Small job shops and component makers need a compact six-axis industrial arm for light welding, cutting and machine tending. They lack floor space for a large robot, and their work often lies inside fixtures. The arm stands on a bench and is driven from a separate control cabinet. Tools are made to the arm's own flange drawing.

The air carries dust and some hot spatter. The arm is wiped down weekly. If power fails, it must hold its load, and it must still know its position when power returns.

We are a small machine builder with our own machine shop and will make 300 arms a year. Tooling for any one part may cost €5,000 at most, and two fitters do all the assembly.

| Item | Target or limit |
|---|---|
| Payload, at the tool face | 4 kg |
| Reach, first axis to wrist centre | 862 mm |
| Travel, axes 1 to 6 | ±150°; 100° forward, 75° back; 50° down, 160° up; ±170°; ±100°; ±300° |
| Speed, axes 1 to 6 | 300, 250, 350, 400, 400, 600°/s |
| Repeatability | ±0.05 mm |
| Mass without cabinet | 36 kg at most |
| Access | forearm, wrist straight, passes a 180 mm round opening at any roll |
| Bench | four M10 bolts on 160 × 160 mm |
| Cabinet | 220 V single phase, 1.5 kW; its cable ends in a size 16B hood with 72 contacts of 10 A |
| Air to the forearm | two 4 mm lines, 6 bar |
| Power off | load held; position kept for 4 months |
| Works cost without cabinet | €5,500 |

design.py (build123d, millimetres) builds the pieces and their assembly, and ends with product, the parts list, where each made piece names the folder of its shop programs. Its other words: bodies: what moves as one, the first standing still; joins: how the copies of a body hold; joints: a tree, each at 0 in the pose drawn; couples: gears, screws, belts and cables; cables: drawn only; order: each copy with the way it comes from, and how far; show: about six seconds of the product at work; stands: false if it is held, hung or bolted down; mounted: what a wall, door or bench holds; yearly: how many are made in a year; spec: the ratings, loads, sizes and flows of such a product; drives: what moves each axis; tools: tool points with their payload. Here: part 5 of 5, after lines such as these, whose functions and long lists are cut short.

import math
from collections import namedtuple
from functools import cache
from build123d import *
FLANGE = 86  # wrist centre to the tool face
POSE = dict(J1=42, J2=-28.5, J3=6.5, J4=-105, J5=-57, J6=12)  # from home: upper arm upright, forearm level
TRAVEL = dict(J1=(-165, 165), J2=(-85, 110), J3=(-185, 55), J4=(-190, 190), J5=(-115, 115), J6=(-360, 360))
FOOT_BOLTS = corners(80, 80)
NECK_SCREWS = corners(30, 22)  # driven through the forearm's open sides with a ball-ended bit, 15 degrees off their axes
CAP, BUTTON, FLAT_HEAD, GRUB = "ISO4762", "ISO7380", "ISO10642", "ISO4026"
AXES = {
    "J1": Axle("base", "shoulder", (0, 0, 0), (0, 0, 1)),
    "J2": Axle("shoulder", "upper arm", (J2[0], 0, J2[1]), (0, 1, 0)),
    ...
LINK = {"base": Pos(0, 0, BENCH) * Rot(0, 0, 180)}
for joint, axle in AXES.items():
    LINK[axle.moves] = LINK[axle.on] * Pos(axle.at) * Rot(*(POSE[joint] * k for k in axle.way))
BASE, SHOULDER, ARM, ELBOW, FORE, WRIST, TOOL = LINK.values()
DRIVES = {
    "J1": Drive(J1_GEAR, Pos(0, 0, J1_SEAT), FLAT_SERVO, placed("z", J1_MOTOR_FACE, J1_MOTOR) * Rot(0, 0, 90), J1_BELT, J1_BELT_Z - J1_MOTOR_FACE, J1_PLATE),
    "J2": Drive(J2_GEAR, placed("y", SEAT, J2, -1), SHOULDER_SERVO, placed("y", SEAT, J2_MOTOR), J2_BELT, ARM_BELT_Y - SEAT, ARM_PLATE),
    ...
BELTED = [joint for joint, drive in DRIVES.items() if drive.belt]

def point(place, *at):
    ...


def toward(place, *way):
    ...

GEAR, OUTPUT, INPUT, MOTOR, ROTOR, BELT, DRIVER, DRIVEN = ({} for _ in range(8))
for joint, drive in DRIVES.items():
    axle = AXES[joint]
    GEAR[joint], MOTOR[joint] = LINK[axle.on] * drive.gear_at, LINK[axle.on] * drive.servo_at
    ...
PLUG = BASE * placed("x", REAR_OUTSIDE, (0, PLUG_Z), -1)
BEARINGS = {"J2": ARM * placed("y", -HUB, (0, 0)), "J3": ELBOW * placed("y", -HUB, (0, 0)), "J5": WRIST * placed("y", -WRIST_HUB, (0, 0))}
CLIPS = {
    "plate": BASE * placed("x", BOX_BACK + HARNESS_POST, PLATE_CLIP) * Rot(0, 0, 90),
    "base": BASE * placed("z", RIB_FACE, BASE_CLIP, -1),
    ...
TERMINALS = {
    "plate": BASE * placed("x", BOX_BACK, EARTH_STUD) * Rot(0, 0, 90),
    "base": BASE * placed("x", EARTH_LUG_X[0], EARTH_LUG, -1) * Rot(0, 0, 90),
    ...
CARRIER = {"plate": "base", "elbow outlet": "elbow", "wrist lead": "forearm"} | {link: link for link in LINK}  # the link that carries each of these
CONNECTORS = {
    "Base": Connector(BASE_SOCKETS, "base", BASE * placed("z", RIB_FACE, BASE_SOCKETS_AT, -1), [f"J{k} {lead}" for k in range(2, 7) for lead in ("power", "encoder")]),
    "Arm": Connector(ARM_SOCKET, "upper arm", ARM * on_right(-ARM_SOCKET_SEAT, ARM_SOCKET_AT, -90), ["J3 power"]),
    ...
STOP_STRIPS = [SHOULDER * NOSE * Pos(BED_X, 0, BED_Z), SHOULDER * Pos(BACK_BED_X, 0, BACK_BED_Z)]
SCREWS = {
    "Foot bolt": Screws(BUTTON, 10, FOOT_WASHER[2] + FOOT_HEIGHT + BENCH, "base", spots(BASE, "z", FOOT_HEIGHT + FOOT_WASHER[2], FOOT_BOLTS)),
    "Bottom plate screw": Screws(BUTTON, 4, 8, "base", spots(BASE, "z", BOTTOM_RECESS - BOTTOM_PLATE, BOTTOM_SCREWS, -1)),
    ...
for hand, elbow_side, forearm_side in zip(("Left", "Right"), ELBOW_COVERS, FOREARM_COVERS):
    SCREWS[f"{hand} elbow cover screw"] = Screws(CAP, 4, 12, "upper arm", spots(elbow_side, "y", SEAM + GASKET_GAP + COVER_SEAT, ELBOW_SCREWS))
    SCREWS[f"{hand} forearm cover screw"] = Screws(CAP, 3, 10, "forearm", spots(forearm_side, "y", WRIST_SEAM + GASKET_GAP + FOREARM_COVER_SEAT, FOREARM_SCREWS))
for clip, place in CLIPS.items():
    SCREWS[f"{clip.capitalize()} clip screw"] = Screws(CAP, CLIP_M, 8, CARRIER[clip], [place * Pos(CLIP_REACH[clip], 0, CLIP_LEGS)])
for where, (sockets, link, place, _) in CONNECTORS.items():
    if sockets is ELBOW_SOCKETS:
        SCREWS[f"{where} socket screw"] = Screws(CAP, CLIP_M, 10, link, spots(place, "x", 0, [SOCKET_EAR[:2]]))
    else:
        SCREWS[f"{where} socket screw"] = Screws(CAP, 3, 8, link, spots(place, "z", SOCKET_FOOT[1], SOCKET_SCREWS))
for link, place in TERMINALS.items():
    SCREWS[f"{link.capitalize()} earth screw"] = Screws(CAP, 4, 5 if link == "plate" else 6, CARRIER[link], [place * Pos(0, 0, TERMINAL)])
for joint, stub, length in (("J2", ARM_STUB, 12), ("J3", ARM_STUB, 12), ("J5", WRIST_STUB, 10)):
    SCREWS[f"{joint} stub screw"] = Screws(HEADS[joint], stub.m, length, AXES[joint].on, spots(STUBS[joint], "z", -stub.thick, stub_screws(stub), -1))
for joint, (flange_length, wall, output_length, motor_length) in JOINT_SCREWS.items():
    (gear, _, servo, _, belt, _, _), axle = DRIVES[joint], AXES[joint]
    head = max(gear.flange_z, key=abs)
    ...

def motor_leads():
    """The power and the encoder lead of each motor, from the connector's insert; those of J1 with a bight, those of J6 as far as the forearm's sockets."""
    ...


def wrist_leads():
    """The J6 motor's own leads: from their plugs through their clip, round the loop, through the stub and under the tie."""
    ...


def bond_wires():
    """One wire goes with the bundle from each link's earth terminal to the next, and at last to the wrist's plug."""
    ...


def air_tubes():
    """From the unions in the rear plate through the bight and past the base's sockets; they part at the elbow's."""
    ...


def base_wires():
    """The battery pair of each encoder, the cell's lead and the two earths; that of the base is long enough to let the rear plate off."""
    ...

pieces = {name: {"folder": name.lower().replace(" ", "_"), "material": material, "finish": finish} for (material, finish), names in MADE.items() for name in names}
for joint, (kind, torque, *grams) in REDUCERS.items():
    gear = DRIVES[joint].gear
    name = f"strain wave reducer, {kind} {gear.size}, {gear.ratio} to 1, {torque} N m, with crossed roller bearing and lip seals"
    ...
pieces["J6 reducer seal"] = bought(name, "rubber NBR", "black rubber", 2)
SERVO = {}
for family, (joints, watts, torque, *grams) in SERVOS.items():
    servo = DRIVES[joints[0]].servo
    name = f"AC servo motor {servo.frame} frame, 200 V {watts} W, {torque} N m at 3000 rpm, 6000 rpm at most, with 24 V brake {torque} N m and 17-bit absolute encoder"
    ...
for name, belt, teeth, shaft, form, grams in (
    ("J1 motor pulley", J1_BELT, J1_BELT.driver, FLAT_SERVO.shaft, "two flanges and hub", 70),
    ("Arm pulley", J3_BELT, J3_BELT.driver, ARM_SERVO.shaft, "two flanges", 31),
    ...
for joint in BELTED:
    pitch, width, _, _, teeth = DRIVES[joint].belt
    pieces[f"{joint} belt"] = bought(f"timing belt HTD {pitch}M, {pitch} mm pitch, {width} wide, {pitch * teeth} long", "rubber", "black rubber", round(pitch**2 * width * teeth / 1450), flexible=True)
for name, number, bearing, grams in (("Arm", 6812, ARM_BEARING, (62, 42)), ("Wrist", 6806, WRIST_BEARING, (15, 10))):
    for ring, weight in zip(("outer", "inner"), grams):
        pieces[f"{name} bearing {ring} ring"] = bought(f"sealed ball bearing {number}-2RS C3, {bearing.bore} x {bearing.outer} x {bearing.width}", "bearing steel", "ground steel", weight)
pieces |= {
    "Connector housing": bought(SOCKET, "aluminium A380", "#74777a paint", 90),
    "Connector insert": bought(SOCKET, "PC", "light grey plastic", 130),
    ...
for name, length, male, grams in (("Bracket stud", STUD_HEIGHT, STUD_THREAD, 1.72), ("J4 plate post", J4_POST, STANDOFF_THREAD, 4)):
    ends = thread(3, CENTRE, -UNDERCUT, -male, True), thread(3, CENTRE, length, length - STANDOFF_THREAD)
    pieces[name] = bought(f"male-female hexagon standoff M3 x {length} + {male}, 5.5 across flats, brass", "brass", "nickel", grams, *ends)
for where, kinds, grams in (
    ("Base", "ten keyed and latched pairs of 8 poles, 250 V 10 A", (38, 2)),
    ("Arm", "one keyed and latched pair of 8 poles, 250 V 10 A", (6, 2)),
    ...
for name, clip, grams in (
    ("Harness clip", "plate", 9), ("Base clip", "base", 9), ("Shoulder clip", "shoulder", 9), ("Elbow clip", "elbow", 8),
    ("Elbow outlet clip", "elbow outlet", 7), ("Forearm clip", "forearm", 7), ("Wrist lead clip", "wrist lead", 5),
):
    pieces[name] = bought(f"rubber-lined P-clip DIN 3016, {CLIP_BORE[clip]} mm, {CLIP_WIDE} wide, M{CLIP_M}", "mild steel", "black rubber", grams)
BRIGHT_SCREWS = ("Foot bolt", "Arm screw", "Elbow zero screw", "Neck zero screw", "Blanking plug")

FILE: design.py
for name, (standard, m, length, body, _) in SCREWS.items():  # all take medium thread locker, which seals the open threads too; those that spin come coated with it
    coated = ", with thread lock" * (body not in LINK)
    pieces[name] = {"bought": f"{standard} M{m}x{length}{coated}", "finish": "zinc steel" if name in BRIGHT_SCREWS else "blackened steel"}


def copies(name, count=None):
    return [f"{name}-{k + 1}" for k in range(count or len(SCREWS[name].places))]


PULLEYS = {  # on the motor, on the reducer
    "J1": ("J1 motor pulley-1", "J1 hollow pulley-1"),
    "J2": ("Arm pulley-1", "J2 reducer pulley-1"),
    "J3": ("Arm pulley-2", "J3 reducer pulley-1"),
    "J4": ("Wrist pulley-1", "J4 hollow pulley-1"),
    "J5": ("Wrist pulley-2", "J5 reducer pulley-1"),
}
SUPPORTS = {  # stub, inner ring, outer ring, the casting that holds it
    "J2": ("Arm stub-1", "Arm bearing inner ring-1", "Arm bearing outer ring-1", "Right upper arm-1"),
    "J3": ("Arm stub-2", "Arm bearing inner ring-2", "Arm bearing outer ring-2", "Elbow-1"),
    "J5": ("Wrist stub-1", "Wrist bearing inner ring-1", "Wrist bearing outer ring-1", "Wrist-1"),
}
CLINCHED = [*copies("Board post", 4), "Harness post-1"]
CLIP_COPY = {clip: f"{clip.capitalize()} clip-1" for clip in CLIPS} | {"plate": "Harness clip-1", "upper arm": "Harness clip-2"}
TERMINAL_COPY = dict(zip(TERMINALS, copies("Earth terminal", len(TERMINALS))))
CONNECTOR_COPIES = {where: [f"{where} sockets-1", *copies(f"{where} plug", len(connector.leads))] for where, connector in CONNECTORS.items()}
bodies = {
    "base": ["Base-1"],
    "shoulder": ["Shoulder-1", "Left shoulder cover-1", "Right shoulder cover-1", "Hatch-1", "J1 cable tube-1", "J1 stop pin-1", *copies("Stop strip", 2), *copies("Shoulder gasket", 2)],
    "upper arm": ["Left upper arm-1", "Right upper arm-1", "Zero block-1", *copies("Elbow cover", 2), *copies("Elbow gasket", 2), *copies("Dowel", 2)],
    "elbow": ["Elbow-1", "Elbow rear cover-1", "Elbow rear gasket-1", "J4 shim-1", "Zero scale-1", *copies("Elbow stop pad", 2), *copies("J4 plate post", 4)],
    "forearm": ["Forearm-1", "Neck-1", "J4 cable tube-1", "Dowel-3", "Air fitting-3", "Air fitting-4", *copies("Forearm cover", 2), *copies("Forearm gasket", 2), *copies("Bracket stud", 4)],
    "wrist": ["Wrist-1", "Tail cap-1", "J6 adapter-1", "J6 O-ring-1", "J6 reducer seal-1", "Cable tie-1"],
    "flange": ["Sealing cap-1"],
}
for where, copy in (*CLIP_COPY.items(), *TERMINAL_COPY.items()):
    bodies[CARRIER[where]].append(copy)
for where, connector in CONNECTORS.items():
    bodies[connector.link] += CONNECTOR_COPIES[where]
joints, couples = [], []


def hinge(name, on, moves, place, way):
    return {"name": name, "type": "hinge", "on": on, "moves": moves, "at": list(place.position), "axis": list(toward(LINK[on], *way))}


for joint, (on, moves, _, way) in AXES.items():
    stator, rotor, brake, encoder = SERVO[joint]
    housing, output, generator = (f"{joint} reducer {part}-1" for part in ("housing", "output", "input"))
    motor, fast = f"{joint} motor", f"{joint} input" if joint in BELTED else f"{joint} motor"
    bodies[on] += [housing, stator, brake, encoder]
    bodies[moves] += [output]
    bodies[motor] = [rotor]
    bodies.setdefault(fast, []).append(generator)
    joints.append(hinge(joint, on, moves, GEAR[joint], way) | {"range": [end - POSE[joint] for end in TRAVEL[joint]]})
    joints.append(hinge(motor, on, motor, MOTOR[joint], way))
    couples.append({"follows": fast, "drive": joint, "ratio": -DRIVES[joint].gear.ratio, "between": [generator, output], "unit": True})
    if joint in BELTED:
        bodies[on] += [f"{joint} motor plate-1", f"{joint} belt-1"]
        bodies[motor].append(PULLEYS[joint][0])
        bodies[fast].append(PULLEYS[joint][1])
        joints.append(hinge(fast, on, fast, GEAR[joint], way))
        couples.append({"follows": motor, "drive": fast, "between": list(PULLEYS[joint]), "belt": f"{joint} belt-1"})
    if joint in SUPPORTS:
        bodies[on] += SUPPORTS[joint][:2]
        bodies[moves].append(SUPPORTS[joint][2])
for name, screws in SCREWS.items():
    bodies[screws.body] += copies(name)

X, Y, Z = (1, 0, 0), (0, 1, 0), (0, 0, 1)


def put(what, frame=None, way=Z, travel=0):
    """A step: what comes from that way of the frame; a negative travel, from the other side."""
    step = {"put": what if isinstance(what, list) else [what]}
    return step | {"from": list(toward(frame, *way) * math.copysign(1, travel)), "travel": abs(travel)} if frame else step


def screw_in(name):
    standard, _, length, _, places = SCREWS[name]
    return put(copies(name), places[0], Z, 40 if standard == GRUB else length + 2)


def put_by(what, frame, *moves):
    """A step with several straight moves, from its place outward."""
    return {"put": what, "path": [list(toward(frame, *move)) for move in moves]}


def reducer(joint):
    return [f"{joint} reducer {part}-1" for part in ("housing", "output", "input")]


def motor_on_plate(joint):
    """On the bench the endless belt is hooked over the motor's pulley while its other end is free. It goes in with the motor,
    slides sideways onto the reducer's plain pulley, and is tightened by sliding the plate."""
    steps = [put(f"{joint} motor plate-1"), put(SERVO[joint], MOTOR[joint], Z, -40), screw_in(f"{joint} motor screw"), put(PULLEYS[joint][0], MOTOR[joint], Z, 25), screw_in(f"{joint} motor set screw")]
    return {"group": f"{joint} drive", "steps": [*steps, {"put": [f"{joint} belt-1"], "in_place": "wound"}]}


def in_fork(joint, link):
    """The reducer goes in from the left, its output is screwed through the right cheek."""
    return [
        put(reducer(joint), link, Y, 60), screw_in(f"{joint} reducer screw"), screw_in(f"{joint} output screw"),
        put(SUPPORTS[joint][0], link, Y, -45), screw_in(f"{joint} stub screw"),
        put(PULLEYS[joint][1], link, Y, 25), screw_in(f"{joint} pulley screw"),
        motor_on_plate(joint), put(f"@{joint} drive", link, Y, DRIVES[joint].servo.ends[3] + 25), screw_in(f"{joint} plate screw"),
    ]


def bearing_in(joint):
    return put(list(SUPPORTS[joint][1:3]), BEARINGS[joint], Z, -20)


def clipped(clip, travel):
    return [put(CLIP_COPY[clip], CLIPS[clip], Z, travel), screw_in(f"{clip.capitalize()} clip screw")]


def connected(where, way, travel):
    return [put(CONNECTOR_COPIES[where], CONNECTORS[where].place, way, travel), screw_in(f"{where} socket screw")]


def earthed(link, travel):
    return [put(TERMINAL_COPY[link], TERMINALS[link], Z, travel), screw_in(f"{link.capitalize()} earth screw")]


def covered(gasket, cover, screws, frame, way, travel):
    return [put(gasket, frame, way, travel), put(cover, frame, way, travel), screw_in(screws)]


# Each lead is drawn in from the wrist's side, plug first, before the clips close; the air tubes go last. The flying leads of J3 and J6 are
# drawn through ahead of their motors. The harness passes through the belts of J1 and J4: to change one, the plugs in the base or in the elbow
# are pulled, at J1 the air tubes too, and slipped through it, and no lead leaves a joint.
order = [
    put("Base-1"), screw_in("Blanking plug"), *earthed("base", 30),
    put(reducer("J1"), BASE, Z, 70), screw_in("J1 reducer screw"), put(copies("Stop pad", 2), BASE, Z, 30),
    put("J1 hollow pulley-1", BASE, Z, -130), screw_in("J1 pulley screw"),
    motor_on_plate("J1"), put_by(["@J1 drive"], BASE, (0, 0, -24), (14, 0, 0), (0, 0, -120)), screw_in("J1 plate screw"),
    {"group": "turntable", "steps": [put("Shoulder-1"), put("J1 stop pin-1", SHOULDER, Z, -35)]}, put("@turntable", BASE, Z, 30), screw_in("J1 output screw"),
    put("J1 cable tube-1", BASE, Z, 290), screw_in("J1 tube screw"), put("Hatch-1", BASE, Z, 130), screw_in("Hatch screw"),
    *[put(strip, place, Z, 150) for strip, place in zip(copies("Stop strip", 2), STOP_STRIPS)],
    {"group": "upper arm", "steps": [put("Right upper arm-1"), bearing_in("J2"), put(copies("Dowel", 2), ARM, Y, 20), put("Left upper arm-1", ARM, Y, 20), screw_in("Arm screw")]},
    put("@upper arm", ARM, Z, 130), *in_fork("J2", SHOULDER),
    {"group": "elbow", "steps": [put("Elbow-1"), bearing_in("J3"), put("Zero scale-1", ELBOW, Y, 10), screw_in("Zero scale screw"), screw_in("Elbow zero screw"), put(copies("Elbow stop pad", 2), ELBOW, Y, -20)]},
    put("@elbow", ARM, Z, 140), *in_fork("J3", ARM), put("Zero block-1", ARM, X, 40), screw_in("Zero block screw"),
    {"group": "J4 reducer", "steps": [put(reducer("J4")), put("J4 hollow pulley-1", ELBOW, X, -15), screw_in("J4 pulley screw"), put(copies("J4 plate post", 4), ELBOW, X, -20)]},
    put("J4 shim-1", ELBOW, X, 10), put("@J4 reducer", ELBOW, X, 55), screw_in("J4 reducer screw"),
    motor_on_plate("J4"), put("@J4 drive", ELBOW, X, -120), screw_in("J4 plate screw"),
    put("Neck-1", FORE, X, 30), screw_in("J4 output screw"), put("J4 cable tube-1", FORE, X, 120), screw_in("J4 tube screw"), screw_in("Neck zero screw"), screw_in("Bracket screw"),
    put("Dowel-3", FORE, X, 15), put("Forearm-1", FORE, X, 15), *[put_by([screw], FORE, (30, 0, 0), (0, 2 * y, 0)) for screw, (y, _) in zip(copies("Neck screw"), NECK_SCREWS)],
    put(["Air fitting-3", "Air fitting-4"], FORE, Z, -15),
    {"group": "wrist", "steps": [put("Wrist-1"), bearing_in("J5"), put("Tail cap-1", WRIST, X, -10), screw_in("Tail cap screw")]},
    put("@wrist", FORE, X, 120), *in_fork("J5", FORE), screw_in("J5 stop screw"),
    {"group": "J6 drive", "steps": [
        put([*reducer("J6"), "J6 reducer seal-1"]), put("J6 O-ring-1", WRIST, X, -10), put("J6 adapter-1", WRIST, X, -15), screw_in("J6 adapter screw"),
        put(SERVO["J6"], WRIST, X, -30), screw_in("J6 motor screw"), put("J6 shaft screw-1", WRIST, X, 25), put("Sealing cap-1", WRIST, X, 15),
        {"put": ["Cable tie-1"], "in_place": "tied"}]},
    put("@J6 drive", WRIST, X, 125), screw_in("J6 reducer screw"),
    *connected("Wrist", Z, 20), *clipped("wrist lead", 20), *clipped("forearm", 20), *earthed("forearm", 20),
    *connected("Elbow", X, 55), *clipped("elbow outlet", 40), *clipped("elbow", 40), *earthed("elbow", 40),
    *connected("Arm", Z, 30), *clipped("upper arm", 30), *earthed("upper arm", 30), *clipped("shoulder", 30), *earthed("shoulder", 30),
    *clipped("base", 115), *connected("Base", Z, 115),
    {"group": "rear plate", "steps": [
        put("Rear plate-1"), put(CLINCHED, PLUG, Z, 25), put(["Connector housing-1", "Connector insert-1", "Connector seal-1"], PLUG, Z, 20), screw_in("Connector screw"),
        put(copies("Air fitting", 2), PLUG, Z, 15), put(copies("Air fitting nut", 2), PLUG, Z, -12), *earthed("plate", 15),
        put("Battery board-1", PLUG, Z, -15), screw_in("Board screw"), *clipped("plate", 20), put("Cell holder-1", PLUG, Z, 65), put("Cell holder nut-1", PLUG, Z, -60)]},
    put("Rear gasket-1", PLUG, Z, 10), put("@rear plate", PLUG, Z, 65), screw_in("Rear plate screw"), screw_in("Rear sunk screw"),
    put("Encoder cell-1", PLUG, Z, 60), put("Cell cap-1", PLUG, Z, 10),
    put("Bottom plate-1", BASE, Z, -10), screw_in("Bottom plate screw"),
    *covered("Shoulder gasket-1", "Left shoulder cover-1", "Left shoulder cover screw", SHOULDER, Y, 40),
    *covered("Shoulder gasket-2", "Right shoulder cover-1", "Right shoulder cover screw", SHOULDER, Y, -40),
    *covered("Elbow gasket-1", "Elbow cover-1", "Left elbow cover screw", ARM, Y, 30),
    *covered("Elbow gasket-2", "Elbow cover-2", "Right elbow cover screw", ARM, Y, -30),
    *covered("Elbow rear gasket-1", "Elbow rear cover-1", "Elbow rear cover screw", ELBOW, X, -20),
    *covered("Forearm gasket-1", "Forearm cover-1", "Left forearm cover screw", FORE, Y, 20),
    *covered("Forearm gasket-2", "Forearm cover-2", "Right forearm cover screw", FORE, Y, -20),
    put(["Bracket stud-1", "Bracket stud-2"], FORE, Y, 10), put(["Bracket stud-3", "Bracket stud-4"], FORE, Y, -10),
    *[put_by([copy], BASE, (0, 0, 35), (0, y, 0)) for name in ("Foot washer", "Foot bolt") for copy, (_, y) in zip(copies(name, 4), FOOT_BOLTS)],
    put("Connector hood-1", PLUG, Z, 20), put(copies("Cable gland", 2), PLUG, Z, 15), put("Connector lever-1", PLUG, Y, 45), put("Connector lever-2", PLUG, Y, -45),
]


def go(seconds, *angles):
    return {"move": {joint: angle - POSE[joint] for joint, angle in zip(AXES, angles)}, "seconds": seconds}

# At each joint: the reducer's rated and peak torque in N m, and degrees a second.
# Level and loaded, J2 holds 104 N m: 62% of the 167 that its motor gives without pause, and 44% of its brake's 239. The reducer's 87 is its rating
# for life at a steady 2000 rpm; it may carry 140 on average. The next size of reducer doesn't fit in the cheek.
RATINGS = {"J1": (63, 137, 360), "J2": (87, 204, 288), "J3": (44, 76, 420), "J4": (16, 34, 444), "J5": (10, 21, 450), "J6": (5.4, 18, 720)}

product = {
    "name": "Six-axis compact industrial robot arm",
    "yearly": 300,
    "pieces": pieces,
    "bodies": bodies,
    "joins": [
        *[[outer, casting, "press"] for _, _, outer, casting in SUPPORTS.values()],
        *[[post, "Rear plate-1", "press"] for post in CLINCHED],  # each is held by the metal that its head drives into its groove; neither is drawn
        *[[dowel, casting, "press"] for dowel, casting in zip(copies("Dowel", 3), ("Right upper arm-1", "Right upper arm-1", "Neck-1"))],
        ["J1 stop pin-1", "Shoulder-1", "press"],
        *[[rubber, casting, "glue"] for name, count, casting in (("Stop pad", 2, "Base-1"), ("Stop strip", 2, "Shoulder-1"), ("Elbow stop pad", 2, "Elbow-1")) for rubber in copies(name, count)],
        ["Sealing cap-1", "J6 reducer output-1", "press"],
        ["Cable tie-1", "Tool servo brake-1", "tie"],
        *[[lever, part, "clamp"] for lever in copies("Connector lever", 2) for part in ("Connector housing-1", "Connector hood-1")],
    ],
    "joints": joints,
    "couples": couples,
    "drives": [{"joint": joint, "by": SERVO[joint][:2], "rated": rated, "peak": peak, "speed": speed, "brake": True} for joint, (rated, peak, speed) in RATINGS.items()],
    "tools": [{"on": "J6 reducer output-1", "at": list(point(TOOL, FLANGE, 0, 0)), "payload_kg": 4}],
    # Electrics. The cabinet (220 V single phase, 1.5 kW) holds the 10 A mains fuse, six amplifiers, the brake relays and the two-channel stop circuit.
    # Its stop button has the amplifiers brake the arm, and then drops their contactors and the brake supply (stop category 1).
    # All of it arrives at the size 16B connector, 10 A a pin: 18 phases and 12 brake wires at one end, then a free row, then 24 encoder wires,
    # 6 screens and 6 battery pins, which are 66 of its 72; earth is on its frame.
    #   200 V three-phase from amplifier 2: motor J2, 3.3 A rated, 9.9 A peak; orange sleeve over ETFE wires, 4 x 0.75 mm2 with earth
    #   200 V three-phase from amplifiers 1 and 3: motors J1 and J3, 2.8 A rated, 8.5 A peak; the same, 4 x 0.5 mm2 with earth
    #   200 V three-phase from amplifiers 4 to 6: motors J4 to J6, 1.1 A rated, 3.3 A peak; the same, 4 x 0.25 mm2 with earth
    #   24 V, 2 A from the brake relays: brakes J1 to J3 0.35 A, J4 to J6 0.25 A; one pair in each orange lead
    #   5 V, 0.15 A and RS-485 from each amplifier: its encoder; green leads, three twisted pairs under one screen
    #   3.6 V, 0.6 mA from the cell, through a fuse and a diode on the battery board: the encoders' turn counts; each red and black pair is crimped
    #     with the third pair of a green lead, the red wire in its battery pin and the black in its 0 V pin
    #   protective earth: 2.5 mm2 from the insert to screws of their own in the rear plate and the base; 1 mm2 from link to link as far as the
    #     wrist's plug, 0.04 ohm in all; each motor also through its own earth core
    #   air for the tool, 6 bar: two blue tubes from the rear plate to the forearm
    # The leads of J2 to J6 have in-line plugs in the base, J3's power lead one more in the upper arm, those of J5 and J6 and the air tubes
    # in the elbow, and those of J6 in the forearm. The bonding wire shares the plug of J2's power lead in the base, and J6's in the forearm.
    "cables": motor_leads() + wrist_leads() + bond_wires() + base_wires() + air_tubes(),
    "order": order,
    "show": [
        go(1.2, 70, 25, 5, 0, 60, 0), go(0.6, 70, 45, 15, 0, 30, 0), go(0.6, 70, 15, -10, 0, 85, 90),
        go(1.6, -100, 10, -35, 90, -50, 270), go(0.9, -100, 50, 0, 0, 40, 180), go(1.6, *POSE.values()),
    ],
    "stands": False,
    "mounted": ["Base-1", *copies("Foot bolt")],
    "spec": {"grams": 32000, "volts": 220, "watts": 1500},
}
